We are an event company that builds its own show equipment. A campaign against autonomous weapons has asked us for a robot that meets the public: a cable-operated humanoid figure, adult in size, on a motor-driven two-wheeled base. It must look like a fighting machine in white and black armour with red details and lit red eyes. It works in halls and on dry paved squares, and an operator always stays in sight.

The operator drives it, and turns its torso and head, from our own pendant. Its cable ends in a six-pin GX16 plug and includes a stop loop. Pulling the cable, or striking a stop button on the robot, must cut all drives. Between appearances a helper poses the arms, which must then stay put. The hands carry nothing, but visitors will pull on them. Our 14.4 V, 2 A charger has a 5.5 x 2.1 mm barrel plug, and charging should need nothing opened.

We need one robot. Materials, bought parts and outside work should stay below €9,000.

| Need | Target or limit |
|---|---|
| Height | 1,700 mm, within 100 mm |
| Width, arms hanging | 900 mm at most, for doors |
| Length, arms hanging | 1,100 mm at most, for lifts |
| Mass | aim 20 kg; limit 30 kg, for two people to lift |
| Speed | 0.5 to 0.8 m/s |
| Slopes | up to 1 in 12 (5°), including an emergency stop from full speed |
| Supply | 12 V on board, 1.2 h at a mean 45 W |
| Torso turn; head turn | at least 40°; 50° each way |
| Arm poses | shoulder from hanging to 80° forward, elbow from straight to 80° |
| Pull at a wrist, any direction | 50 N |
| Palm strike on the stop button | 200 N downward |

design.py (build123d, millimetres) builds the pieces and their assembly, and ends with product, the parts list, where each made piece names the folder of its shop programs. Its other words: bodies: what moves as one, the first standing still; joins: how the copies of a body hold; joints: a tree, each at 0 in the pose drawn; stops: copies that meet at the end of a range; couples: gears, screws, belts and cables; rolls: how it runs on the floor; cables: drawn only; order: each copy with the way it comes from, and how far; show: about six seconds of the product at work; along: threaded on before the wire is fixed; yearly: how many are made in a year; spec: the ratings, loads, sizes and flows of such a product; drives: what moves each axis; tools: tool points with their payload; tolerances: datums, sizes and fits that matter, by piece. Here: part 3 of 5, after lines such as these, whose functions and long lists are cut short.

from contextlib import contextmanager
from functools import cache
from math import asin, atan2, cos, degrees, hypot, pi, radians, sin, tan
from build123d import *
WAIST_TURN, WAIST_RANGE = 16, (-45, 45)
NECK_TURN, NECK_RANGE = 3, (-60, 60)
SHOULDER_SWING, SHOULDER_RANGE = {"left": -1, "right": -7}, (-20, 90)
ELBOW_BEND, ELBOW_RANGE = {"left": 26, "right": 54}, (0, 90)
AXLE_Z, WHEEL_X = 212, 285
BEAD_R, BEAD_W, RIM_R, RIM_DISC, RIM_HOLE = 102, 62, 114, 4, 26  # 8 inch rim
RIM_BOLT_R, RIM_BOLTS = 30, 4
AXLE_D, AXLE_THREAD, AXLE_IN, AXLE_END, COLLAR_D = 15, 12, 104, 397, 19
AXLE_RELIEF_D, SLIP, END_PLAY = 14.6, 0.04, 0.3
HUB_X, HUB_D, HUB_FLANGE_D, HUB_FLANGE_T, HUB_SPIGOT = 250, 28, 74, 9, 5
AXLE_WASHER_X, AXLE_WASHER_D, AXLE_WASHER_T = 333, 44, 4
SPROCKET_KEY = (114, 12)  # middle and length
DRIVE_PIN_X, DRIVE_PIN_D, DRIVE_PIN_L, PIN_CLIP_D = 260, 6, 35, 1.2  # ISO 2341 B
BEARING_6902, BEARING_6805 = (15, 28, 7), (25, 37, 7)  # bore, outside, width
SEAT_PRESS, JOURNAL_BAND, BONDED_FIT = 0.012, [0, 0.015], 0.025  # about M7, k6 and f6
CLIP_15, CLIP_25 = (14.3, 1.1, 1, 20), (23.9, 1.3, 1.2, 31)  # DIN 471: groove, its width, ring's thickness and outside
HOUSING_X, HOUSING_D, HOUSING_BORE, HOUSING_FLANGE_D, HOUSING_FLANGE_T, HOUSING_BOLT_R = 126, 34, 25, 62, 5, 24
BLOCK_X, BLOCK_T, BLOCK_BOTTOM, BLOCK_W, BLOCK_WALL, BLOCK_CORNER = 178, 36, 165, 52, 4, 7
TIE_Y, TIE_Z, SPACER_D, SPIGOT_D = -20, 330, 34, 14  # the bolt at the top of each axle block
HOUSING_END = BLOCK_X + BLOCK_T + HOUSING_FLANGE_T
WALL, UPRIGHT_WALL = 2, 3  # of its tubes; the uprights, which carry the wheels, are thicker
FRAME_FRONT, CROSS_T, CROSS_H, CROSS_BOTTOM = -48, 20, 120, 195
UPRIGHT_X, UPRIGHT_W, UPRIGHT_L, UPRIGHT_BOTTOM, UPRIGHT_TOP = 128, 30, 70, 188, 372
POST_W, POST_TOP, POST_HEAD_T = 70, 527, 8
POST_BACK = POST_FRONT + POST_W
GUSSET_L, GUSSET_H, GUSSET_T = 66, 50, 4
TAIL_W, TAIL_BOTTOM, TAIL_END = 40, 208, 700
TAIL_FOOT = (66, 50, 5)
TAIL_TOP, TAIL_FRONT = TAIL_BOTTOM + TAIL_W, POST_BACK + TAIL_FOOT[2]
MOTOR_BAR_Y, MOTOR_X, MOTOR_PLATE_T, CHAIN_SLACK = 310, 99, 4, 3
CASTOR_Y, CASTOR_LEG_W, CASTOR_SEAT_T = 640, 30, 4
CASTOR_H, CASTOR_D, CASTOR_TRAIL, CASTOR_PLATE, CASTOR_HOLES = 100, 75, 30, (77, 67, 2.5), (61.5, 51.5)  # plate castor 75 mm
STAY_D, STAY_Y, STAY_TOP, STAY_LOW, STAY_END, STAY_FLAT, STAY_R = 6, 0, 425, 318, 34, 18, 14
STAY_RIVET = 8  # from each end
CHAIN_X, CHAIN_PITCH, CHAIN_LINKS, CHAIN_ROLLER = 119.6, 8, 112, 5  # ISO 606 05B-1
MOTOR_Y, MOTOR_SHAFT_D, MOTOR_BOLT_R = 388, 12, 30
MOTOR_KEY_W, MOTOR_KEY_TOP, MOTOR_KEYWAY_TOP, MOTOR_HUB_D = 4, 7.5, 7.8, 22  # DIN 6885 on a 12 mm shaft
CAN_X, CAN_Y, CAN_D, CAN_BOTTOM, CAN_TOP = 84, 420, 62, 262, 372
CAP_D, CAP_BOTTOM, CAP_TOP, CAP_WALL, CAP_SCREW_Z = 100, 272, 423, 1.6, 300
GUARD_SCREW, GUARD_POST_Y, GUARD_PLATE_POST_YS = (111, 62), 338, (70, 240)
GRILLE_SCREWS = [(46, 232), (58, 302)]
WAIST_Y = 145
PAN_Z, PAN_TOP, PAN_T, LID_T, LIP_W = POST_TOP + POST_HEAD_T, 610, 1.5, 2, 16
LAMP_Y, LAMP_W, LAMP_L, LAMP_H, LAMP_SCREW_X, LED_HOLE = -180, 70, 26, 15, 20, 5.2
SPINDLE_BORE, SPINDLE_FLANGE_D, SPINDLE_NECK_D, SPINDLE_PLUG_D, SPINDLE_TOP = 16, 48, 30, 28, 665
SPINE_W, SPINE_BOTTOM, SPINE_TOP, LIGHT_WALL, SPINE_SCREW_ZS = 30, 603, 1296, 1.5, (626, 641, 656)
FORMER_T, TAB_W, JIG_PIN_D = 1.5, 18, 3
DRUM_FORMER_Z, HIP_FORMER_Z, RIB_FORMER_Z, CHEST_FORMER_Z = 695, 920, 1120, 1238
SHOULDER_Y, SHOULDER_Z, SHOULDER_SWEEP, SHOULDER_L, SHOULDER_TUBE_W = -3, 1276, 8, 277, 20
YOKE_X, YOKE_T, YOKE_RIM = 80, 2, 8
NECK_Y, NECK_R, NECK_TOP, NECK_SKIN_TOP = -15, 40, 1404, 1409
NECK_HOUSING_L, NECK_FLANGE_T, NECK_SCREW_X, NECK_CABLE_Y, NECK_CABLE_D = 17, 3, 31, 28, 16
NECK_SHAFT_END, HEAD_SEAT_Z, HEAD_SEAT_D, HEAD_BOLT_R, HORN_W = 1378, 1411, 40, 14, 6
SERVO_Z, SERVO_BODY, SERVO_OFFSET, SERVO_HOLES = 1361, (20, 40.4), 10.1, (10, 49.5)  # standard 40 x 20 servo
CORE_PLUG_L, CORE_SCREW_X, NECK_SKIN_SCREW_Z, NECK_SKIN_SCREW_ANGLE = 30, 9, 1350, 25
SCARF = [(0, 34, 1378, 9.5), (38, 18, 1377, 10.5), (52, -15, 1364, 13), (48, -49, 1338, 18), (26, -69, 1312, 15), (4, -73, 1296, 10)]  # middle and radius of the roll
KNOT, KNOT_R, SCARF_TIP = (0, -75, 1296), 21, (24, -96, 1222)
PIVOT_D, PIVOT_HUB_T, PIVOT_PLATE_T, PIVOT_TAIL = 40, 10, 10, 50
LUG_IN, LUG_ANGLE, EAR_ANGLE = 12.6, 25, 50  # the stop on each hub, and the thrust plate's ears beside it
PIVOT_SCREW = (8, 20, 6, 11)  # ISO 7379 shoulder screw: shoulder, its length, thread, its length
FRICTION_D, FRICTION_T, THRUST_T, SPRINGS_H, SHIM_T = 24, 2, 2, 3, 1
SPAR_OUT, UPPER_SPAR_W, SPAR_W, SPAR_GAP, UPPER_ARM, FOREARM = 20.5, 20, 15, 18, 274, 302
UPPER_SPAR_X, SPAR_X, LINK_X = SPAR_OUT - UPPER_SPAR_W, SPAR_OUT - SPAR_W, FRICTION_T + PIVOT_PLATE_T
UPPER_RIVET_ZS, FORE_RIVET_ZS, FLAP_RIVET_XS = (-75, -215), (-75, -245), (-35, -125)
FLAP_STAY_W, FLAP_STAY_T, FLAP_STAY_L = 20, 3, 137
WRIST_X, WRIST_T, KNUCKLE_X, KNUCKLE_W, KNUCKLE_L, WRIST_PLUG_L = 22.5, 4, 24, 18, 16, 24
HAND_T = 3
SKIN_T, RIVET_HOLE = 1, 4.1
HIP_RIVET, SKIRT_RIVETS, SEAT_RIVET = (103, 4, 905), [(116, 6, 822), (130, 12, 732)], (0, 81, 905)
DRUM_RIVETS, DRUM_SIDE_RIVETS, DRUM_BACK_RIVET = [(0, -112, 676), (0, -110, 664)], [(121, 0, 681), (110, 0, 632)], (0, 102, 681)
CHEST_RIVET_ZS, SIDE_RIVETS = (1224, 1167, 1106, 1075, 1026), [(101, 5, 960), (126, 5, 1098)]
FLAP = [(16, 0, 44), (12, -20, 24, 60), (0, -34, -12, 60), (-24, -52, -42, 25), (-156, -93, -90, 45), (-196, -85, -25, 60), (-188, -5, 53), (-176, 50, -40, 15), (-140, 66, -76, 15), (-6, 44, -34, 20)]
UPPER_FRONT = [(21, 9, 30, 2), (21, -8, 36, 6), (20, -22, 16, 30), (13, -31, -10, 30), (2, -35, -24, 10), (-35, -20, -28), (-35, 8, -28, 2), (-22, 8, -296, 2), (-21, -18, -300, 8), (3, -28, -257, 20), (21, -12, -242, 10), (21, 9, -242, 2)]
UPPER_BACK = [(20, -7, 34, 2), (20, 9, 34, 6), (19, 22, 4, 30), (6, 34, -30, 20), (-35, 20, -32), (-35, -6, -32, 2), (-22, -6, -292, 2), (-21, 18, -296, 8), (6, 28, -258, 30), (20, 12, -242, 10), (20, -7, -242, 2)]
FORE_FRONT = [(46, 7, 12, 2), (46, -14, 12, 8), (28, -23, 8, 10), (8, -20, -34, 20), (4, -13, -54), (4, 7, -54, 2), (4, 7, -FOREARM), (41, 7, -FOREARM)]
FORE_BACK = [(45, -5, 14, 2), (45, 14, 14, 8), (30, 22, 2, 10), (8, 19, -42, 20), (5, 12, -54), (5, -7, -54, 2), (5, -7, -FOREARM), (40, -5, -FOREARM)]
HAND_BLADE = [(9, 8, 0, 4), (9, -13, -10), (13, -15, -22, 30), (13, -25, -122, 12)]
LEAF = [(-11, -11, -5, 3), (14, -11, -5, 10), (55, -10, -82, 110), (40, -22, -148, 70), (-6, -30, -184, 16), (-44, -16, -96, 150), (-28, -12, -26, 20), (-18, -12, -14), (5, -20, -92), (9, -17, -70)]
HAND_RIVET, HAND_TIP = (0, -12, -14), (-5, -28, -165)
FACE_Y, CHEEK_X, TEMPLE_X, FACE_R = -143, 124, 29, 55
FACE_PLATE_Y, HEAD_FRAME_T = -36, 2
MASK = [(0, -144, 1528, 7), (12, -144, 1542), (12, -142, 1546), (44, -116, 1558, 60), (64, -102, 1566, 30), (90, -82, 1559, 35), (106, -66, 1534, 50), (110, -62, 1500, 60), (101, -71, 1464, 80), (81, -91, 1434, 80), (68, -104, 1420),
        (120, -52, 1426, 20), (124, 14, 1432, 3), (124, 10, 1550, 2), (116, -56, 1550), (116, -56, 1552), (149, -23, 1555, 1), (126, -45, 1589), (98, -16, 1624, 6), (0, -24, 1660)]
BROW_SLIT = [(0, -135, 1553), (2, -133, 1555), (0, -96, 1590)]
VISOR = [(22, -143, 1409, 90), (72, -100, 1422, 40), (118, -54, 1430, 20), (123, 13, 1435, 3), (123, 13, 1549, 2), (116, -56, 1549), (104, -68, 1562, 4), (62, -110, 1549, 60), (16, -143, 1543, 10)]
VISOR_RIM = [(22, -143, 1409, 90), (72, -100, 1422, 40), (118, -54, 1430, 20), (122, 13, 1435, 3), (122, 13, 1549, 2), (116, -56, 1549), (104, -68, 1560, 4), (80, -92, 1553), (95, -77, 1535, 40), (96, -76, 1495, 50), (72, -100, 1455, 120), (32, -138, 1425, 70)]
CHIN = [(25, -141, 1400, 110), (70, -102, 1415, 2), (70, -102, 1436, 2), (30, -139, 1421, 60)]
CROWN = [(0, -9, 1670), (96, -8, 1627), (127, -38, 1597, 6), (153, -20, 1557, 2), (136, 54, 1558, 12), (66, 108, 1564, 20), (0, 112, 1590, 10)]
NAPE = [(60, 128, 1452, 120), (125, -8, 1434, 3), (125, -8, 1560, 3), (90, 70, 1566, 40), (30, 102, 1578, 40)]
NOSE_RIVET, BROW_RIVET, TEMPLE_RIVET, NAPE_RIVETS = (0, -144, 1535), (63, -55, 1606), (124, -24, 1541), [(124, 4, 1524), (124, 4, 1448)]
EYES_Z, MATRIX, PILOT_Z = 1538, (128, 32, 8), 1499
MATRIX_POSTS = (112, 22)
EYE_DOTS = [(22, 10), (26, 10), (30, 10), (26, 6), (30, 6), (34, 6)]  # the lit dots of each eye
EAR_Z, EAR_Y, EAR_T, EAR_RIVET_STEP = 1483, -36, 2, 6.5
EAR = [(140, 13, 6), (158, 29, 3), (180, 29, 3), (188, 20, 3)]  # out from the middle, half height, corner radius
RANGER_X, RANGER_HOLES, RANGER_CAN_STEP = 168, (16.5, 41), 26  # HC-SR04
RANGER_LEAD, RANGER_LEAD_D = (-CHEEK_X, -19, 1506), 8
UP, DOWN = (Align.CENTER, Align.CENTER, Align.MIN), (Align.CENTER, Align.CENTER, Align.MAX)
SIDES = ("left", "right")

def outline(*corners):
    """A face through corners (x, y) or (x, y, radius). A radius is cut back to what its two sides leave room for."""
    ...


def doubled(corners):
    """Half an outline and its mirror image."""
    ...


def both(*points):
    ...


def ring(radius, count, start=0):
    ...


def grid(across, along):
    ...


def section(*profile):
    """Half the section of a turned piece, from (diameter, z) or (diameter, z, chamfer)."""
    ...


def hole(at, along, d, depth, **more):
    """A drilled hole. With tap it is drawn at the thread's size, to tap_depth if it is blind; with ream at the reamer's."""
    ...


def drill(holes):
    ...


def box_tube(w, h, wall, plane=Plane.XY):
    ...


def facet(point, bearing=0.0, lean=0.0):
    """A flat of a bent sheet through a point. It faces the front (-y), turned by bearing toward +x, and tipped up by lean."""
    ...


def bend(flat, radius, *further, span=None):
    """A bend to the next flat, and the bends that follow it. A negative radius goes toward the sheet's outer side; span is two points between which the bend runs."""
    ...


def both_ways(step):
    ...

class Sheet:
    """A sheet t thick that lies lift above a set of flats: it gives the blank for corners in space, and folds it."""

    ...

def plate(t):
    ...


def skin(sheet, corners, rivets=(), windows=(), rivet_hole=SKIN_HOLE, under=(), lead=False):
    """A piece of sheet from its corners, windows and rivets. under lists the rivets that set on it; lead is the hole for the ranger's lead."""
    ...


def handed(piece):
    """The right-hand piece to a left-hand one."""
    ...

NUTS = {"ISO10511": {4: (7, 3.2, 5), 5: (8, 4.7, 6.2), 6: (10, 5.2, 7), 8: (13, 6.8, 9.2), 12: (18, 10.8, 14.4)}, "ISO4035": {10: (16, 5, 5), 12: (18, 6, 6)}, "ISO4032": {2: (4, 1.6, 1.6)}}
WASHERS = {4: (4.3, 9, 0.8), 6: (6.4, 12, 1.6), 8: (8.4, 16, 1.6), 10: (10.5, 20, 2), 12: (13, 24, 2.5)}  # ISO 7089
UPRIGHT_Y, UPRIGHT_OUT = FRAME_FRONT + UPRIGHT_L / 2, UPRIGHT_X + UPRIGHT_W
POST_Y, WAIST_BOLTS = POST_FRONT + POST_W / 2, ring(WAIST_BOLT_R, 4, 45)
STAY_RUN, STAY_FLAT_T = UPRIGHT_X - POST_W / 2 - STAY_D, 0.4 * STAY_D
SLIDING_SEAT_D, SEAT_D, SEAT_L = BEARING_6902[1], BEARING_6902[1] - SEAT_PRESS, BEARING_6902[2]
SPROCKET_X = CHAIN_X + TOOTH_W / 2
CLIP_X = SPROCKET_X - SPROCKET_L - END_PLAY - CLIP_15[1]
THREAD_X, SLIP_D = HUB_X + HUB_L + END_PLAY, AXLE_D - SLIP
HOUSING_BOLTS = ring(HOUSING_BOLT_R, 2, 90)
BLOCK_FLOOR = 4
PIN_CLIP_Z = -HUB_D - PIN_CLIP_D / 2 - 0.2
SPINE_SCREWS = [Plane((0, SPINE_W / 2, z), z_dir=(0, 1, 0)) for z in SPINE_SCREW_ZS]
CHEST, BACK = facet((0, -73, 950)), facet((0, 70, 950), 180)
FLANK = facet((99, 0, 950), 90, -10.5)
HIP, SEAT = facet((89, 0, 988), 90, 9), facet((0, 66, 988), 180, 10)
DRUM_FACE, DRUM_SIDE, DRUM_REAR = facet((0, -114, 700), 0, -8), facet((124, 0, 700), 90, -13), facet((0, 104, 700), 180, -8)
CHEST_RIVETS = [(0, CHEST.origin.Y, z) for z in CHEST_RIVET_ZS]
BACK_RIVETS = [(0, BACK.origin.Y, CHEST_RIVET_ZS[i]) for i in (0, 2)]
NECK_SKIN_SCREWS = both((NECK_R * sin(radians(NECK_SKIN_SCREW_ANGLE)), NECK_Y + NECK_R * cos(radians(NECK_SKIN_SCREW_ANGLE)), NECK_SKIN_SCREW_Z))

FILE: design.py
def make_neckerchief():
    """A cotton square, rolled and knotted tight round the neck."""
    middles = [*SCARF[::-1], *both(*SCARF[1:])[1::2]]
    line = Edge.make_spline([Vector(p[:3]) for p in middles], parameters=list(range(len(middles))))
    with BuildPart() as scarf:
        rolls = [Wire.make_circle(p[3], Plane(p[:3], x_dir=(way := line.tangent_at(Vector(p[:3]))).cross(Vector(0, 0, 1)), z_dir=way)) for p in middles]
        add(Solid.make_loft(rolls))
        with Locations(KNOT):
            Sphere(KNOT_R, rotation=(90, 0, 0))
        tail = Plane(KNOT, x_dir=(1, 0, 0), z_dir=Vector(SCARF_TIP) - Vector(KNOT))
        length = (Vector(SCARF_TIP) - Vector(KNOT)).length
        add(Solid.make_loft([Wire.make_ellipse(w, h, tail.offset(length * share)) for share, w, h in ((0.1, 8, 6), (0.65, 11, 4), (1, 3, 2))]))
    return scarf.part


# ---------------------------------------------------------------- arm skins
FLAP_BACK = facet((0, 0, 50), 180, 28)
FLAP_SHEET = Sheet(facet((0, 0, 48), 5, 48), SKIN_T, bend(facet((0, -44, -30), 12.5, 14), 50), bend(FLAP_BACK, 14))
FLAP_RIVETS = [tuple(FLAP_BACK.z_dir * FLAP_BACK.origin.dot(FLAP_BACK.z_dir) + Vector(x, 0, 0)) for x in FLAP_RIVET_XS]
UPPER_FLANKS = (bend(facet((SPAR_OUT, 0, 0), 90), 18), bend(facet((-35, 0, 0), -90, -3), 18))
UPPER_FRONT_SHEET = Sheet(facet((0, -35, 0), 0, -1.8), SKIN_T, *UPPER_FLANKS, lift=SKIN_T)
UPPER_BACK_SHEET = Sheet(facet((0, 36, 0), 180, -1.8), SKIN_T, *UPPER_FLANKS)
UPPER_RIVETS = [(SPAR_OUT, 0, z) for z in UPPER_RIVET_ZS]
FORE_FLANKS = (bend(facet((45, 0, 0), 90, -1), 14), bend(facet((SPAR_X, 0, 0), -90), 14))
FORE_FRONT_SHEET = Sheet(facet((0, -22, 0)), SKIN_T, *FORE_FLANKS, lift=SKIN_T)
FORE_BACK_SHEET = Sheet(facet((0, 22, 0), 180), SKIN_T, *FORE_FLANKS)
FORE_RIVETS = [(SPAR_X, 0, z) for z in FORE_RIVET_ZS]
PALM = facet((0, -13, 0), 0, 6)
HAND_SHEET = Sheet(facet((0, 0, -HAND_T), 0, 90), HAND_T, bend(PALM.offset(-HAND_T), HAND_T))
LEAF_SHEET = Sheet(PALM, SKIN_T, *both_ways(bend(facet((28, PALM.origin.Y, 0), 22, 5.5), 70)))


@cache
def make_left_shoulder_shell():
    return skin(FLAP_SHEET, FLAP, FLAP_RIVETS)


def make_right_shoulder_shell():
    return handed(make_left_shoulder_shell())


@cache
def make_left_upper_arm_front():
    return skin(UPPER_FRONT_SHEET, UPPER_FRONT, UPPER_RIVETS)


def make_right_upper_arm_front():
    return handed(make_left_upper_arm_front())


@cache
def make_left_upper_arm_back():
    return skin(UPPER_BACK_SHEET, UPPER_BACK, UPPER_RIVETS)


def make_right_upper_arm_back():
    return handed(make_left_upper_arm_back())


@cache
def make_left_forearm_front():
    return skin(FORE_FRONT_SHEET, FORE_FRONT, FORE_RIVETS)


def make_right_forearm_front():
    return handed(make_left_forearm_front())


@cache
def make_left_forearm_back():
    return skin(FORE_BACK_SHEET, FORE_BACK, FORE_RIVETS)


def make_right_forearm_back():
    return handed(make_left_forearm_back())


def make_hand_blade():
    return skin(HAND_SHEET, doubled(HAND_BLADE), under=[(0, 0, 0), HAND_RIVET])


@cache
def make_left_hand_shell():
    return skin(LEAF_SHEET, LEAF, [HAND_RIVET], rivet_hole=RIVET_HOLE)


def make_right_hand_shell():
    return handed(make_left_hand_shell())


# ---------------------------------------------------------------- helmet
FACE, TEMPLE, CHEEK = facet((0, FACE_Y, 1500)), facet((TEMPLE_X, FACE_Y, 1500), 45), facet((CHEEK_X, 0, 1500), 90)
BROW = facet((13, FACE_Y, 1544), 22, 43)
ROUND_THE_FACE = both_ways(bend(TEMPLE, FACE_R, bend(CHEEK, 14)))
MASK_SHEET = Sheet(facet((0, FACE_Y, 1544), 0, 44.3), SKIN_T, bend(FACE, 2, span=both((12.5, FACE_Y, 1544))),
                   *both_ways(bend(BROW, 4, bend(TEMPLE, 12, bend(CHEEK, 14, span=[(CHEEK_X, 0, 1400), (CHEEK_X, 0, 1551)])))))
VISOR_SHEET, RIM_SHEET, CHIN_SHEET = (Sheet(FACE, SKIN_T, *ROUND_THE_FACE, lift=-layer * SKIN_T) for layer in (1, 2, 3))
CROWN_SHEET = Sheet(facet((0, -8, 1670), 180, 56.7), SKIN_T, *both_ways(bend(facet((3, -8, 1670), 146, 51.5), 3, bend(BROW.offset(-SKIN_T), 3, span=[(4, -9, 1670), (89, -8, 1630)]), bend(facet((99, -5, 1626), 102, 36), 6, span=[(95, -11, 1629), (125, 120, 1540)]))))
NAPE_SHEET = Sheet(facet((0, 145, 1465), 180, 22), SKIN_T, *both_ways(bend(facet((50, 145, 1465), 132, 16), 50, bend(CHEEK.offset(SKIN_T), 40))))
EAR_RIVETS = [(-CHEEK_X, TEMPLE_RIVET[1], EAR_Z + step) for step in (-EAR_RIVET_STEP, EAR_RIVET_STEP)]
CHEEK_HOLES = both(TEMPLE_RIVET, *NAPE_RIVETS) + EAR_RIVETS


def make_mask():
    return skin(MASK_SHEET, doubled(MASK), both(BROW_RIVET) + CHEEK_HOLES, [doubled(BROW_SLIT)], under=[NOSE_RIVET], lead=True)


def make_visor():
    return skin(VISOR_SHEET, doubled(VISOR), CHEEK_HOLES, under=[NOSE_RIVET], lead=True)


def make_visor_rim():
    return skin(RIM_SHEET, doubled(VISOR_RIM), CHEEK_HOLES, lead=True)


def make_chin():
    return skin(CHIN_SHEET, doubled(CHIN))


def make_crown():
    """A roof with two eaves; its two tabs are bent down behind the mask."""
    sheet = CROWN_SHEET
    with BuildSketch() as blank:
        for side, rivet in zip(sheet.bends, both(BROW_RIVET)):
            tab = side.further[0]
            inner, outer = sorted((tab.start + tab.along * a for a in (tab.span[0] + 0.5, tab.span[1] - 0.5)), key=lambda p: abs(p.X))
            reach = tab.way * (tab.past(sheet.flat(rivet)) + 10)
            add(outline(*[(p.X, p.Y, r) for p, r in ((inner - tab.way * 12, 0), (inner + tab.way * 8, 0), ((inner + outer) / 2 + reach, 8), (outer + reach, 8), (outer - tab.way * 12, 0))]))
        add(sheet.outline(doubled(CROWN)))
        with sheet.spots(*both(BROW_RIVET)):
            Circle(RIVET_HOLE / 2, mode=Mode.SUBTRACT)
    return sheet.fold(blank.sketch)


def make_nape():
    return skin(NAPE_SHEET, doubled(NAPE), both(*NAPE_RIVETS))


# ---------------------------------------------------------------- torso frame, TIG welded; z is the height above the floor
HALF_SPINE = SPINE_W / 2

SHOULDER_ROOT = Pos(HALF_SPINE, SHOULDER_Y, SHOULDER_Z) * Rot(0, 0, SHOULDER_SWEEP)
SHOULDER_FACE = UPPER_SPAR_X - LINK_X
SHOULDER_TUBE_L = SHOULDER_L + SHOULDER_FACE - PIVOT_HUB_T
CORE_SCREWS = [Plane((side * CORE_SCREW_X, side * HALF_SPINE, SHOULDER_Z), z_dir=(0, side, 0)) for side in (1, -1)]
SPINE_HOLES = [*[hole(p.origin, -p.z_dir, d, LIGHT_WALL + 1) for planes, d in ((SPINE_SCREWS, 4.5), (CORE_SCREWS, 3.8)) for p in planes],
               *[hole((HALF_SPINE, 0, z - JIG_PIN_D / 2), (-1, 0, 0), JIG_PIN_D, SPINE_W + 1) for z in (DRUM_FORMER_Z, HIP_FORMER_Z, RIB_FORMER_Z, CHEST_FORMER_Z)]]
SPINE_BORE_L = SPINDLE_TOP - SPINE_BOTTOM + 3
FORMERS = {  # height, then each tab's flat and its rivets
    "drum": (DRUM_FORMER_Z, [(DRUM_FACE, DRUM_RIVETS), (DRUM_SIDE, DRUM_SIDE_RIVETS[:1]), (DRUM_REAR, [DRUM_BACK_RIVET])]),
    "hip": (HIP_FORMER_Z, [(HIP, [HIP_RIVET]), (SEAT, [SEAT_RIVET])]),
    "rib": (RIB_FORMER_Z, [(CHEST, CHEST_RIVETS[2:3]), (FLANK, SIDE_RIVETS[1:]), (BACK.offset(2 * SKIN_T), BACK_RIVETS[1:])]),
    "chest": (CHEST_FORMER_Z, [(CHEST.offset(SKIN_T), CHEST_RIVETS[:1]), (BACK.offset(2 * SKIN_T), BACK_RIVETS[:1])])}


def make_spine():
    """Its foot is bored to fit the spindle on four lands. A pin through each cross hole sets a former's height while it is welded."""
    with BuildPart() as tube:
        extrude(box_tube(SPINE_W, SPINE_W, LIGHT_WALL, Plane.XY.offset(SPINE_BOTTOM)), amount=SPINE_TOP - SPINE_BOTTOM)
        with Locations((0, 0, SPINE_BOTTOM)):
            Cylinder(SPINDLE_PLUG_D / 2, SPINE_BORE_L, align=UP, mode=Mode.SUBTRACT)
        drill(SPINE_HOLES)
    return tube.part


def make_shoulder_tube():
    with BuildPart() as tube:
        extrude(box_tube(SHOULDER_TUBE_W, SHOULDER_TUBE_W, WALL, Plane.YZ.offset(-5)), amount=SHOULDER_TUBE_L + 5)
        split(bisect_by=Plane.YZ.rotated((0, 0, -SHOULDER_SWEEP)))
    return tube.part


def make_shoulder_yoke():
    """One over and one under the shoulder tubes tie them together round the spine, so that the robot may be lifted by its shoulders."""
    rim, middle, tip = HALF_SPINE + YOKE_RIM, SHOULDER_Y + (YOKE_X - HALF_SPINE) * tan(radians(SHOULDER_SWEEP)), SHOULDER_TUBE_W / 2 - 4
    with BuildSketch() as blank:
        add(outline(*doubled([(rim - 2, -rim, 12), (YOKE_X, middle - tip, 4), (YOKE_X, middle + tip, 4), (rim - 2, rim, 12)])))
        Rectangle(SPINE_W + 0.2, SPINE_W + 0.2, mode=Mode.SUBTRACT)
    return plate(YOKE_T).fold(blank.sketch)


def former(height, tabs):
    """A star of sheet round the spine; each arm ends in a tab that is bent down to the skin."""
    tabs = [(step[0], [Vector(side * p[0], *p[1:]) for p in rivets]) for flat, rivets in tabs for side, step in zip((1, -1) if rivets[0][0] else (1,), both_ways(bend(flat, 0)))]
    tabs.sort(key=lambda tab: atan2(tab[1][0].Y, tab[1][0].X))
    sheet = Sheet(facet((0, 0, height), 0, 90), FORMER_T, *[bend(flat.offset(-FORMER_T), 2) for flat, _ in tabs])
    with BuildSketch() as blank:
        RectangleRounded(SPINE_W + 22, SPINE_W + 22, 8)
        for one, (_, rivets) in zip(sheet.bends, tabs):
            last = sheet.flat(rivets[-1])
            root, tip = last - one.way * (one.past(last) + 2), last + one.way * 8
            side = [(one.way * HALF_SPINE, HALF_SPINE + 4, 0), (root, TAB_W / 2, 0), (tip, TAB_W / 2, 4)]
            add(outline(*[(*tuple(p + one.along * w * way)[:2], r) for way in (1, -1) for p, w, r in side[::way]]))
            with sheet.spots(*rivets):
                Circle(RIVET_HOLE / 2, mode=Mode.SUBTRACT)
        Rectangle(SPINE_W + 0.2, SPINE_W + 0.2, mode=Mode.SUBTRACT)
    return sheet.fold(blank.sketch)


def make_drum_former():
    return former(*FORMERS["drum"])


def make_hip_former():
    return former(*FORMERS["hip"])


def make_rib_former():
    return former(*FORMERS["rib"])


def make_chest_former():
    return former(*FORMERS["chest"])


# ---------------------------------------------------------------- friction pivots and arms; a pivot's own z runs outward, its y up
PIVOT_HOLES = [hole((0, 0, PIVOT_HUB_T), (0, 0, -1), 5, PIVOT_HUB_T + 4, tap=PIVOT_SCREW[2])]
PLATE_HOLES = [hole((0, 0, PIVOT_PLATE_T), (0, 0, -1), PIVOT_SCREW[0] + 0.1, PIVOT_PLATE_T + 1)]
LUG_H = LINK_X + FRICTION_T + THRUST_T
OUTWARD = Plane.YZ.location
FLAP_STAY_R = FLAP_BACK.origin.dot(FLAP_BACK.z_dir) - FLAP_STAY_T
FLAP_STAY_PLACE = Plane(FLAP_BACK.z_dir * FLAP_STAY_R, x_dir=(1, 0, 0), z_dir=FLAP_BACK.z_dir).location
UPPER_SPAR_L, FORE_SPAR_L = UPPER_ARM - SPAR_GAP - PIVOT_D / 2 - 4, FOREARM - SPAR_GAP
WRIST_SCREW_Z = WRIST_PLUG_L / 2 - FOREARM
UPPER_SPAR_HOLES = [hole((UPPER_SPAR_W / 2, 0, z + SPAR_GAP), (-1, 0, 0), RIVET_HOLE, LIGHT_WALL + 1) for z in UPPER_RIVET_ZS]
FORE_SPAR_HOLES = [*[hole((-SPAR_W / 2, 0, z + SPAR_GAP), (1, 0, 0), RIVET_HOLE, LIGHT_WALL + 1) for z in FORE_RIVET_ZS], hole((SPAR_W / 2, 0, WRIST_SCREW_Z + SPAR_GAP), (-1, 0, 0), 3.2, LIGHT_WALL + 1)]


def sector(first, last):
    """A wedge from the pivot, between two angles."""
    return outline((0, 0), *[ring(2 * PIVOT_D, 1, angle)[0] for angle in (first, (first + last) / 2, last)])


def stop_lug():
    with BuildSketch() as lug:
        add(sector(90 - LUG_ANGLE, 90 + LUG_ANGLE))
        Circle(PIVOT_D / 2, mode=Mode.INTERSECT)
        split(bisect_by=Plane.ZX.offset(LUG_IN))
    return lug.face()


def elbow_hub_outline():
    return outline(*doubled([(PIVOT_D / 2, -PIVOT_D / 2, 18), (PIVOT_D / 2, PIVOT_D / 2, 40), (UPPER_SPAR_W / 2 + 3, PIVOT_TAIL + 4, 4)]))


def pivot_hub(shape):
    """Its lug ends the range, and keeps the thrust plate from turning."""
    with BuildPart() as hub:
        extrude(shape, amount=PIVOT_HUB_T)
        extrude(stop_lug(), amount=PIVOT_HUB_T + LUG_H, dir=(0, 0, 1))
        drill(PIVOT_HOLES)
    return hub.part


def make_shoulder_hub():
    return pivot_hub(Circle(PIVOT_D / 2))


def make_elbow_hub():
    return pivot_hub(elbow_hub_outline())


def friction_plate(travel, spar_w, stay=False):
    """The hub's lug runs in its notch; the spar is welded on its tail."""
    with BuildSketch() as blank:
        Circle(PIVOT_D / 2)
        add(outline(*doubled([(spar_w / 2 + 9, 0), (spar_w / 2 + 3, -PIVOT_TAIL, 4)])))
        if stay:  # a flat for the shoulder shell's stay
            Rectangle(FLAP_STAY_R, FLAP_STAY_W, rotation=degrees(asin(FLAP_BACK.z_dir.Z)), align=(Align.MIN, Align.CENTER))
        with BuildSketch(mode=Mode.PRIVATE) as notch:
            add(sector(90 + travel[0] - LUG_ANGLE, 90 + travel[1] + LUG_ANGLE))
            Circle(FRICTION_D / 2 + 0.2, mode=Mode.SUBTRACT)
        add(notch.sketch, mode=Mode.SUBTRACT)
    cut = plate(PIVOT_PLATE_T).fold(blank.sketch)
    with BuildPart() as link:
        add(cut)
        drill(PLATE_HOLES)
    link.part.sheet, link.part.blank = cut.sheet, cut.blank
    return link.part


def make_shoulder_plate():
    return friction_plate(SHOULDER_RANGE, UPPER_SPAR_W, stay=True)


def make_elbow_plate():
    return friction_plate(ELBOW_RANGE, SPAR_W)


def make_shell_stay():
    with BuildSketch() as blank:
        with Locations((UPPER_SPAR_X - FLAP_STAY_L / 2, 0)):
            RectangleRounded(FLAP_STAY_L, FLAP_STAY_W, 1)
        with Locations(*[(x, 0) for x in FLAP_RIVET_XS]):
            Circle(RIVET_HOLE / 2, mode=Mode.SUBTRACT)
    return plate(FLAP_STAY_T).fold(blank.sketch)


def spar(width, length, holes):
    with BuildPart() as tube:
        extrude(box_tube(width, width, LIGHT_WALL), amount=-length)
        drill(holes)
    return tube.part


def make_upper_arm_spar():
    return spar(UPPER_SPAR_W, UPPER_SPAR_L, UPPER_SPAR_HOLES)


def make_forearm_spar():
    return spar(SPAR_W, FORE_SPAR_L, FORE_SPAR_HOLES)


def make_thrust_plate():
    """Its ears straddle the hub's lug, so that both friction washers carry: 4.2 N m at 970 N, against 1.4 N m of the outstretched arm."""
    with BuildSketch() as blank:
        add(sector(90 - EAR_ANGLE, 90 + EAR_ANGLE))
        Circle(PIVOT_D / 2 - 1, mode=Mode.INTERSECT)
        Circle(FRICTION_D / 2)
        add(Face(stop_lug().wire().offset_2d(0.3)), mode=Mode.SUBTRACT)
        Circle(PIVOT_SCREW[0] / 2 + 0.2, mode=Mode.SUBTRACT)
    return plate(THRUST_T).fold(blank.sketch)


def make_pivot_screw():
    shoulder, length, thread, thread_l = PIVOT_SCREW
    with BuildPart() as screw:
        revolve(section((0, 5.5), (13, 5.5, 0.6), (13, 0), (shoulder - 0.03, 0), (shoulder - 0.03, -length), (thread, -length), (thread, -length - thread_l, 0.6), (0, -length - thread_l)), Axis.Z)
        with BuildSketch(Plane.XY.offset(5.5)):
            RegularPolygon(2, 6, major_radius=False)
        extrude(amount=-3.3, mode=Mode.SUBTRACT)
    return screw.part


def make_disc_springs():
    """Three of DIN 2093 A16 in series, pressed from 3.75 to their fitted height; drawn as one."""
    step, t = SPRINGS_H / 3, 0.9
    with BuildPart() as springs:
        revolve(section((16, 0), (16, t), (15, t), (15, 2 * step - t + 0.1), (16, 2 * step - t + 0.1), (16, 2 * step + t), (10.2, SPRINGS_H), (8.2, SPRINGS_H), (8.2, step - t), (14, 0)), Axis.Z)
    return springs.part


def make_wrist():
    """A plug for the spar, a cap for the shells, and the knuckle, cranked outward, that the hand is screwed to."""
    plug, bore = (SPAR_X + SPAR_W / 2 - WRIST_X, 0), SPAR_W - 2 * LIGHT_WALL - 0.3
    with BuildPart() as wrist:
        with BuildSketch(Plane.XY.offset(-0.5)):
            RectangleRounded(38, 47, 16)
        extrude(amount=0.5 - WRIST_T)
        low, half = -WRIST_T - KNUCKLE_L, KNUCKLE_W / 2
        extrude(Plane.XZ * outline((-half, -2), (2 * half, -2), (KNUCKLE_X + half, -half - 1, 8), (KNUCKLE_X + half, low, 2), (KNUCKLE_X - half, low, 8)), amount=half, both=True)
        with Locations((*plug, -0.5)):
            Box(SPAR_W - 0.6, SPAR_W - 0.6, 0.5, align=UP)
            Box(bore, bore, WRIST_PLUG_L + 0.5, align=UP)
        chamfer(wrist.edges().group_by(Axis.Z)[-1], 1)
        with Locations(Plane.YZ), Locations((0, WRIST_PLUG_L / 2, plug[0] + bore / 2)):
            Hole(1.15, 9.5)
        with Locations((KNUCKLE_X, 0, low)):
            Hole(2.5, 8)
            Hole(2.1, 10)
    return wrist.part


# ---------------------------------------------------------------- neck; the origin lies on the neck axis, z is the height above the floor
NECK_D, NECK_BOTTOM, NECK_SEAT = 2 * NECK_R - 0.4, NECK_TOP - NECK_HOUSING_L, NECK_TOP - NECK_FLANGE_T
NECK_HOUSING = [(SEAT_D, NECK_BOTTOM, 0.4), (HOUSING_D, NECK_BOTTOM, 0.5), (HOUSING_D, NECK_SEAT), (NECK_D - 1, NECK_SEAT), (NECK_D - 1, NECK_TOP, 0.5), (SEAT_D, NECK_TOP, 0.4), (SEAT_D, NECK_TOP - SEAT_L), (HOUSING_BORE, NECK_TOP - SEAT_L),
                (HOUSING_BORE, NECK_BOTTOM + SEAT_L), (SEAT_D, NECK_BOTTOM + SEAT_L)]
NECK_SCREWS = [(x, y) for x, y in grid(2 * NECK_SCREW_X, 12)]
NECK_HOUSING_HOLES = [*[hole((x, y, NECK_TOP), (0, 0, -1), 3.4, NECK_FLANGE_T + 1) for x, y in NECK_SCREWS], hole((0, NECK_CABLE_Y, NECK_TOP), (0, 0, -1), NECK_CABLE_D, NECK_FLANGE_T + 1)]
NECK_JOURNAL, NECK_GROOVE_Z = BEARING_6902[0] - BONDED_FIT, NECK_BOTTOM - END_PLAY - CLIP_15[1]
NECK_SHAFT = [(0, NECK_SHAFT_END), (NECK_JOURNAL, NECK_SHAFT_END, 0.5), (NECK_JOURNAL, NECK_GROOVE_Z), (CLIP_15[0], NECK_GROOVE_Z), (CLIP_15[0], NECK_GROOVE_Z + CLIP_15[1]), (NECK_JOURNAL, NECK_GROOVE_Z + CLIP_15[1]),
              (NECK_JOURNAL, NECK_TOP), (COLLAR_D, NECK_TOP), (COLLAR_D, NECK_TOP + 2),
              (HEAD_SEAT_D, NECK_TOP + 2), (HEAD_SEAT_D, HEAD_SEAT_Z, 0.5), (0, HEAD_SEAT_Z)]
HEAD_BOLTS, HORN_SLOT = ring(HEAD_BOLT_R, 3, 90), (HORN_W + 0.1, 4)
NECK_SHAFT_HOLES = [hole((x, y, HEAD_SEAT_Z), (0, 0, -1), 2.5, 7, tap=3) for x, y in HEAD_BOLTS]
SERVO_SCREWS = [(x, y - SERVO_OFFSET) for x, y in grid(*SERVO_HOLES)]
SERVO_EAR_T, SERVO_LEAD = 2.6, (0, SERVO_BODY[1] / 2 - SERVO_OFFSET, -22)


def make_neck_core():
    """A plug for the spine, a deck for the servo and two columns for the bearing housing."""
    bore, deck = SPINE_W - 2 * LIGHT_WALL - 0.3, 4
    with BuildPart() as core:
        with Locations((0, -NECK_Y, SPINE_TOP)):
            Box(bore, bore, CORE_PLUG_L, align=DOWN)
        chamfer(core.edges().group_by(Axis.Z)[0], 1)
        with BuildSketch(Plane.XY.offset(SPINE_TOP)):
            add(outline(*doubled([(NECK_SCREW_X + 4, -11, 2), (NECK_SCREW_X + 4, 11, 2), (HALF_SPINE + 2, HALF_SPINE - NECK_Y + 1, 4)])))
        extrude(amount=10)
        with Locations(*both((NECK_SCREW_X, 0, SPINE_TOP))):
            Box(8, 21, NECK_SEAT - SPINE_TOP, align=UP)
        with Locations((0, 0, SERVO_Z)):
            Cylinder(NECK_D / 2, deck, align=DOWN)
        with Locations(*[(x, y, SERVO_Z) for x, y in SERVO_SCREWS]):
            Cylinder(3.5, 9, align=DOWN)
        for seat in (Plane((x, y - NECK_Y, z), z_dir=(x, y - NECK_Y, 0)).offset(-0.2) for x, y, z in NECK_SKIN_SCREWS):
            with Locations(seat):
                Cylinder(7.5, 10, align=DOWN)
                Hole(1.15, 11)
        with Locations((0, 0, SPINE_TOP - CORE_PLUG_L)):
            Cylinder(NECK_D / 2, NECK_TOP - SPINE_TOP + CORE_PLUG_L, align=UP, mode=Mode.INTERSECT)
        with Locations((0, -SERVO_OFFSET, SERVO_Z)):
            Box(SERVO_BODY[0] + 0.6, SERVO_BODY[1] + 0.6, 30, mode=Mode.SUBTRACT)
        with BuildSketch(Plane.XY.offset(SPINE_TOP)), Locations((0, -NECK_Y)):
            Circle(SPINDLE_BORE / 2)  # the leads go down plug first
        extrude(amount=CORE_PLUG_L + 1, both=True, mode=Mode.SUBTRACT)
        with Locations((0, NECK_CABLE_Y, SERVO_Z)):
            Hole(NECK_CABLE_D / 2, deck + 1)
        with Locations(*[(x, y, SERVO_Z) for x, y in SERVO_SCREWS], *[(x, y, NECK_SEAT) for x, y in NECK_SCREWS]):
            Hole(1.15, 10)
        with Locations(*[Pos(0, -NECK_Y) * seat.location for seat in CORE_SCREWS]):
            Hole(1.4, 11)
    return core.part


def make_neck_housing():
    with BuildPart() as housing:
        revolve(section(*NECK_HOUSING), Axis.Z)
        drill(NECK_HOUSING_HOLES)
    return housing.part


def make_neck_shaft():
    """The servo's horn lies in its slot, so that the servo carries no weight."""
    with BuildPart() as shaft:
        revolve(section(*NECK_SHAFT), Axis.Z)
        with Locations((0, 0, NECK_SHAFT_END)):
            Box(2 * AXLE_D, *HORN_SLOT, align=UP, mode=Mode.SUBTRACT)
        drill(NECK_SHAFT_HOLES)
    return shaft.part


def make_neck_servo():
    """Its ears lie on z = 0."""
    with BuildPart() as servo:
        with Locations((0, -SERVO_OFFSET, 0)):
            with Locations((0, 0, -26.7)):
                Box(*SERVO_BODY, 36.7, align=UP)
            fillet(servo.edges().filter_by(Axis.Z), 1.5)
            Box(SERVO_BODY[0] - 1.5, 54.5, SERVO_EAR_T, align=UP)
        Cylinder(6.5, 11.6, align=UP)
        with Locations(*SERVO_SCREWS):
            Hole(1.9)
        with Locations((0, 0, 11.6)):
            Hole(2.98, 8)
        with Locations((0, 0, 4.7)):
            Cylinder(5.1, 2.1, mode=Mode.SUBTRACT)  # room of its output gear
    return servo.part


def make_servo_horn():
    """With the servo's spline and output gear."""
    with BuildPart() as horn:
        revolve(section((0, 3.7), (10, 3.7), (10, 5.7), (5.9, 5.7), (5.9, 12.2), (9, 12.2), (9, 16), (0, 16)), Axis.Z)
        with BuildSketch(Plane.XY.offset(16)):
            SlotOverall(24, HORN_W)
        extrude(amount=4)
    return horn.part


# ---------------------------------------------------------------- inside the head
FRAME_CHEEK = CHEEK.offset(-2 * SKIN_T - HEAD_FRAME_T)
HEAD_FRAME_SHEET = Sheet(facet((0, FACE_PLATE_Y + HEAD_FRAME_T, EYES_Z)), HEAD_FRAME_T, *both_ways(bend(FRAME_CHEEK, 2)), bend(facet((0, 0, HEAD_SEAT_Z + HEAD_FRAME_T), 0, -90), 2))
EAR_SHEET = Sheet(facet((-RANGER_X, EAR_Y + EAR_T, EAR_Z)), EAR_T, bend(facet((-CHEEK_X - SKIN_T - EAR_T, 0, 0), 90), EAR_T))
RANGER_SCREWS = [(side * RANGER_HOLES[0] / 2, side * RANGER_HOLES[1] / 2) for side in (1, -1)]


def make_head_frame():
    sheet, x, y = HEAD_FRAME_SHEET, FRAME_CHEEK.origin.X, FACE_PLATE_Y
    edge = [(17, 20, HEAD_SEAT_Z, 12), (62, y, HEAD_SEAT_Z + 8, 10), (100, y, 1434, 10), (x, 13, 1438, 4), (x, 13, 1534, 4), (x, -14, 1551, 6), (80, y, 1551, 10), (70, y, 1560, 6)]
    with BuildSketch() as blank:
        add(sheet.outline(doubled(edge)))
        for points, d in (([(*p, HEAD_SEAT_Z) for p in HEAD_BOLTS] + [(across, y, EYES_Z + up) for across, up in grid(*MATRIX_POSTS)], 3.4), (CHEEK_HOLES, RIVET_HOLE), ([RANGER_LEAD], RANGER_LEAD_D), ([(0, y, PILOT_Z)], LED_HOLE), ([(0, y, EYES_Z)], 14)):
            with sheet.spots(*points):
                Circle(d / 2, mode=Mode.SUBTRACT)
    return sheet.fold(blank.sketch)


def make_eye_matrix():
    """Four 8 x 8 blocks on their board, with four tapped posts; the posts stand on z = 0."""
    width, height, depth = MATRIX
    with BuildPart() as matrix:
        with Locations(*grid(*MATRIX_POSTS)):
            Cylinder(3, 6, align=UP)
            Hole(1.5, 5.5)
        with Locations((0, 0, 6)):
            Box(width, height, 1.6, align=UP)
            with GridLocations(height, 0, 4, 1):
                Box(height - 0.3, height - 0.3, depth + 1.6, align=UP)
        with Locations((0, 0, 3)):
            Box(13, 2.5, 6)  # its header
        with Locations(*[(x, y, 7.6 + depth) for x, y in both(*EYE_DOTS)]):
            Cylinder(1.85, 0.3, align=UP)  # only the dots of the eyes are drawn
    return matrix.part


def make_ear_bracket():
    sheet = EAR_SHEET
    upper = [(-CHEEK_X, TEMPLE_RIVET[1] + 8, EAR[0][1], 3), *[(-x, EAR_Y, z, r) for x, z, r in EAR]]
    with BuildSketch() as blank:
        add(sheet.outline([(x, y, EAR_Z + side * z, r) for side in (1, -1) for x, y, z, r in upper[::side]]))
        with sheet.spots(*EAR_RIVETS):
            Circle(RIVET_HOLE / 2, mode=Mode.SUBTRACT)
        with sheet.spots(*[(x - RANGER_X, EAR_Y, EAR_Z + z) for x, z in RANGER_SCREWS]):
            Circle(1.2, mode=Mode.SUBTRACT)
        with sheet.spots(*[(20 - RANGER_X, EAR_Y, EAR_Z + z) for z in (5, -5)]):
            SlotOverall(14, 4.5, mode=Mode.SUBTRACT)
    return sheet.fold(blank.sketch)


def make_ranger():
    """HC-SR04 on two spacers, which stand on z = 0."""
    with BuildPart() as ranger:
        with Locations((0, 0, 3)):
            Box(20, 45, 1.6, align=UP)
            with Locations((0, RANGER_CAN_STEP / 2), (0, -RANGER_CAN_STEP / 2)):
                Cylinder(8, 13.6, align=UP)
                with Locations((0, 0, 13.6)):
                    Hole(6.3, 2)
            with Locations((-6, 0, 0)):
                Box(4, 10, 5, align=UP)  # its crystal
        with Locations(*RANGER_SCREWS):
            Cylinder(2, 3, align=UP)
            Hole(1.1)
    return ranger.part


# ---------------------------------------------------------------- where each copy goes, in the order of assembly
PLACES, BODIES, JOINS, STEPS = {}, {"base": []}, [], [[]]
X, Y, Z = Vector(1, 0, 0), Vector(0, 1, 0), Vector(0, 0, 1)
HERE, TWIN, OVER = Location(), Rot(0, 0, 180), Rot(180, 0, 0)
PLATFORM = Pos(0, WAIST_Y, PAN_Z)
WAIST = Pos(0, WAIST_Y, 0)
TORSO = WAIST * Rot(0, 0, WAIST_TURN)
NECK = TORSO * Pos(0, NECK_Y, 0)
HEAD = NECK * Rot(0, 0, NECK_TURN)
CASTOR = Pos(0, CASTOR_Y, CASTOR_H) * Rot(0, 0, -90)


def point(place, at=(0, 0, 0)):
    return [round(v, 3) for v in (place * Pos(at)).position]


def heading(place, way):
    return [round(v, 5) for v in (place * Pos(way)).position - place.position]


def moves(place, *steps):
    return [heading(place, step) for step in steps]


def copy(piece, body, place):
    PLACES.setdefault(piece, []).append(place)
    BODIES.setdefault(body, []).append(name := f"{piece}-{len(PLACES[piece])}")
    return name


def put(piece, body, place, way=Z, travel=40, also=(), joined=(), **how):
    """One step: a copy comes from way, in its own coordinates, with the other parts of its unit."""
    name = copy(piece, body, place)
    STEPS[-1].append({"put": [name, *also], **(how or {"from": heading(place, way), "travel": travel})})
    JOINS.extend([name, other, kind] for other, kind in joined)
    return name


def fasten(piece, body, places, travel=30, joined=()):
    """Copies that each come along their own axis; those that stand parallel go in one step."""
    steps, names = {}, [copy(piece, body, place) for place in places]
    for name, place in zip(names, places):
        steps.setdefault(tuple(heading(place, Z)), []).append(name)
        JOINS.extend([name, other, kind] for other, kind in joined)
    STEPS[-1].extend({"put": names, "from": list(way), "travel": travel} for way, names in steps.items())
    return names


def rivet(body, frame, sheet, points, grip):
    fasten(f"Rivet for {grip:g} mm", body, [frame(sheet.seat(p)) for p in points], 15)


def weld(*others):
    return [(other, "weld") for other in others]


def bearing(size, place, fixed, turning, shaft, way=Z, travel=20, seat=None):
    """Only one of its rings is pressed, so that no force goes through the balls: the inner one on to its shaft, or the outer one into a seat. The shaft then slides in with retaining compound."""
    inner = copy(f"Bearing {size} inner ring", turning, place)
    JOINS.append([inner, shaft, "glue" if seat else "press"])
    put(f"Bearing {size} outer ring", fixed, place, way, travel, [inner], [(seat, "press")] * bool(seat))


@contextmanager
def aside(name, way=Z, travel=40, **how):
    """What is built on the bench, and then comes from way, or along a path, as one."""
    STEPS.append([])
    yield
    steps = STEPS.pop()
    STEPS[-1] += [{"group": name, "steps": steps}, {"put": ["@" + name], **(how or {"from": list(way), "travel": travel})}]


def on_side(side, frame=HERE):
    """Turns a place on the left into the one on this side. flip turns over a piece that has no mirror image in its own YZ plane."""
    def placed(place, flip=HERE):
        p = Plane(place)
        other = Plane((-p.origin.X, p.origin.Y, p.origin.Z), x_dir=(p.x_dir.X, -p.x_dir.Y, -p.x_dir.Z), z_dir=(-p.z_dir.X, p.z_dir.Y, p.z_dir.Z))
        return frame * (place if side == "left" else other.location * flip)
    return placed


def outward(x, y=0, z=AXLE_Z):
    return Pos(x, y, z) * OUTWARD


def turned_over(t):
    return Pos(0, 0, t) * Rot(0, 180, 0)


def weld_frame():
    cross = put("Cross member", "base", Pos(0, FRAME_FRONT + CROSS_T / 2, CROSS_BOTTOM + CROSS_H / 2))
    post = put("Post", "base", Pos(0, POST_Y, CROSS_BOTTOM), Y, joined=weld(cross))
    head = put("Post head", "base", Pos(0, WAIST_Y, POST_TOP), joined=weld(post))
    put("Gusset", "base", Pos(-GUSSET_T / 2, POST_BACK, POST_TOP) * OUTWARD, X, joined=weld(post, head))
    foot = put("Tail foot", "base", Pos(0, TAIL_FRONT, TAIL_TOP - TAIL_FOOT[1] / 2) * Rot(90, 0, 0), -Z, joined=weld(post))
    tail = put("Tail", "base", Pos(0, TAIL_FRONT, TAIL_BOTTOM + TAIL_W / 2), Y, joined=weld(foot))
    bar = put("Motor bar", "base", Pos(0, MOTOR_BAR_Y, TAIL_BOTTOM - TAIL_W / 2), -Z, joined=weld(tail))
    leg = put("Castor leg", "base", Pos(0, CASTOR_Y, CASTOR_H + CASTOR_SEAT_T), -Z, joined=weld(tail))
    put("Castor seat", "base", CASTOR, -Z, joined=weld(leg))
    for side in SIDES:
        at, out = on_side(side), 1 if side == "left" else -1
        put(f"{side.title()} upright", "base", at(Pos(UPRIGHT_X + UPRIGHT_W / 2, UPRIGHT_Y, UPRIGHT_BOTTOM)), X * out, joined=weld(cross))
        put("Motor plate", "base", at(outward(MOTOR_X, MOTOR_Y), turned_over(MOTOR_PLATE_T)), Z * out, joined=weld(bar))


def fit_castor():
    put("Tail plug", "base", Pos(0, TAIL_END, TAIL_BOTTOM + TAIL_W / 2) * Rot(-90, 0, 0), joined=[("Tail-1", "press")])
    put("Castor plate", "base", CASTOR, -Z, also=[copy("Castor fork", "castor fork", CASTOR), copy("Castor wheel", "castor wheel", CASTOR)])
    fasten("Screw M8x20", "base", [CASTOR * Pos(x, y, CASTOR_SEAT_T) for x, y in grid(*CASTOR_HOLES)])
    for x, y in grid(*CASTOR_HOLES):
        put("Lock nut M8", "base", CASTOR * Pos(x, y, -CASTOR_PLATE[2]) * OVER, path=moves(CASTOR, (0, 0, -15), (0, 2 * y, 0)))


def fit_axle(side):
    at, wheel, name = on_side(side), f"{side} wheel", side.title()
    put("Upright plug", "base", at(Pos(UPRIGHT_X + UPRIGHT_W / 2, UPRIGHT_Y, UPRIGHT_TOP)), joined=[(f"{name} upright-1", "press")])
    put("Block spacer", "base", at(outward(UPRIGHT_OUT, TIE_Y, TIE_Z)))
    put(f"{name} axle block", "base", at(outward(BLOCK_X)))
    put("Bearing housing", "base", at(outward(HOUSING_X)), travel=110)
    fasten("Housing screw, thread lock", "base", [at(outward(HOUSING_END) * Pos(x, y)) for x, y in HOUSING_BOLTS])
    put("Screw M8x70", "base", at(outward(BLOCK_X + BLOCK_FLOOR, TIE_Y, TIE_Z)), travel=110)
    put("Washer M8", "base", at(outward(UPRIGHT_X, TIE_Y, TIE_Z) * OVER))
    put("Lock nut M8", "base", at(outward(UPRIGHT_X - WASHERS[8][2], TIE_Y, TIE_Z) * OVER))
    with aside(f"{side} axle", heading(at(outward(0)), Z), 130):
        axle = put("Axle", wheel, at(outward(0), TWIN))
        bearing(6902, at(outward(HOUSING_END - SEAT_L)), "base", wheel, axle, -Z, 125)
    bearing(6902, at(outward(HOUSING_X)), "base", wheel, axle, -Z, 35)
    put("Axle spacer", wheel, at(outward(SPROCKET_X)), -Z, 30)
    put("Sprocket key", wheel, at(outward(SPROCKET_KEY[0]), TWIN), X, 12)
    put("Axle sprocket", wheel, at(outward(SPROCKET_X), TWIN), -Z, 30)
    put("Circlip 15", wheel, at(outward(CLIP_X + CLIP_15[1] - CLIP_15[2])), -Z, 12, joined=[(axle, "snap")])


def fit_wheel_motor(side):
    at, rotor, seat = on_side(side), f"{side} motor", outward(MOTOR_X, MOTOR_Y)
    put("Guard post", "base", at(outward(MOTOR_X + MOTOR_PLATE_T, GUARD_POST_Y)))
    put("Button screw M4x10, thread lock", "base", at(outward(MOTOR_X, GUARD_POST_Y) * OVER))
    put(f"{side.title()} wheel motor", "base", at(seat), -Z, 25, [copy("Wheel motor shaft", rotor, at(seat, TWIN))])
    for piece, lift in (("Washer M6", 0), ("Motor screw, thread lock", WASHERS[6][2])):
        fasten(piece, "base", [at(seat * Pos(x, y, MOTOR_PLATE_T + lift)) for x, y in ring(MOTOR_BOLT_R, 3)])
    put("Motor sprocket", rotor, at(outward(SPROCKET_X, MOTOR_Y), TWIN))
    put("Sprocket set screw, thread lock", rotor, at(outward(SPROCKET_X, MOTOR_Y) * Pos(MOTOR_KEY_TOP + 4, 0, -9) * Rot(0, 90, 0)), travel=10)
    put("Chain", "base", at(outward(CHAIN_X), TWIN), in_place="wound")  # laid on and closed with a link
    cap = Pos(CAN_X, CAN_Y, CAP_BOTTOM)
    boss = cap * Pos(0, 0, CAP_SCREW_Z - CAP_BOTTOM) * Rot(-90, 0, 0)
    name = put("Motor cap", "base", at(cap), travel=120)
    put("Insert M4", "base", at(boss * Pos(0, 0, CAN_D / 2 + 15)), joined=[(name, "press")])  # melted in
    put("Set screw M4x16", "base", at(boss * Pos(0, 0, CAN_D / 2 + 16)))


def fit_wheel(side):
    at, wheel = on_side(side), f"{side} wheel"
    put("Wheel hub", wheel, at(outward(HUB_X), TWIN), travel=160)
    put("Washer M12", wheel, at(outward(THREAD_X)), travel=120)
    put("Lock nut M12", wheel, at(outward(THREAD_X + WASHERS[12][2])), travel=120)
    pin = put("Drive pin", wheel, seat := at(Pos(DRIVE_PIN_X, 0, AXLE_Z + HUB_D / 2), TWIN))
    put("Pin clip", wheel, seat * Pos(0, 0, PIN_CLIP_Z), -X, 14, joined=[(pin, "snap")])
    put("Rim", wheel, at(outward(WHEEL_X)), travel=150, also=[copy("Tyre", wheel, at(outward(WHEEL_X)))])
    fasten("Wheel screw, thread lock", wheel, [at(outward(WHEEL_X + RIM_DISC / 2) * Pos(x, y)) for x, y in ring(RIM_BOLT_R, RIM_BOLTS, 45)])
    for piece, x in (("Thin nut M12", -NUTS["ISO4035"][12][2]), ("Axle washer", 0), ("Thin nut M12", AXLE_WASHER_T)):
        put(piece, wheel, at(outward(AXLE_WASHER_X + x)), travel=90)

def fit_front():
    put("Grille", "base", Pos(0, FRAME_FRONT, 0), -Y)
    fasten("Tapping screw 4.2x13", "base", [Pos(x, FRAME_FRONT + WALL, z) * Rot(-90, 0, 0) for x, z in both(*GRILLE_SCREWS)], 40)
    for side in SIDES:
        at = on_side(side)
        put("Stay", "base", at(Pos(POST_W / 2 + STAY_D / 2, STAY_Y, STAY_TOP), TWIN), Y * (1 if side == "left" else -1), 30)
        fasten(f"Rivet for {STAY_FLAT_T + WALL:g} mm", "base", [at(outward(POST_W / 2 + STAY_FLAT_T, STAY_Y, STAY_TOP + STAY_END - STAY_RIVET))], 15)
        fasten(f"Rivet for {STAY_FLAT_T + UPRIGHT_WALL:g} mm", "base", [at(outward(UPRIGHT_X - STAY_FLAT_T, STAY_Y, STAY_LOW - STAY_END + STAY_RIVET) * OVER)], 15)
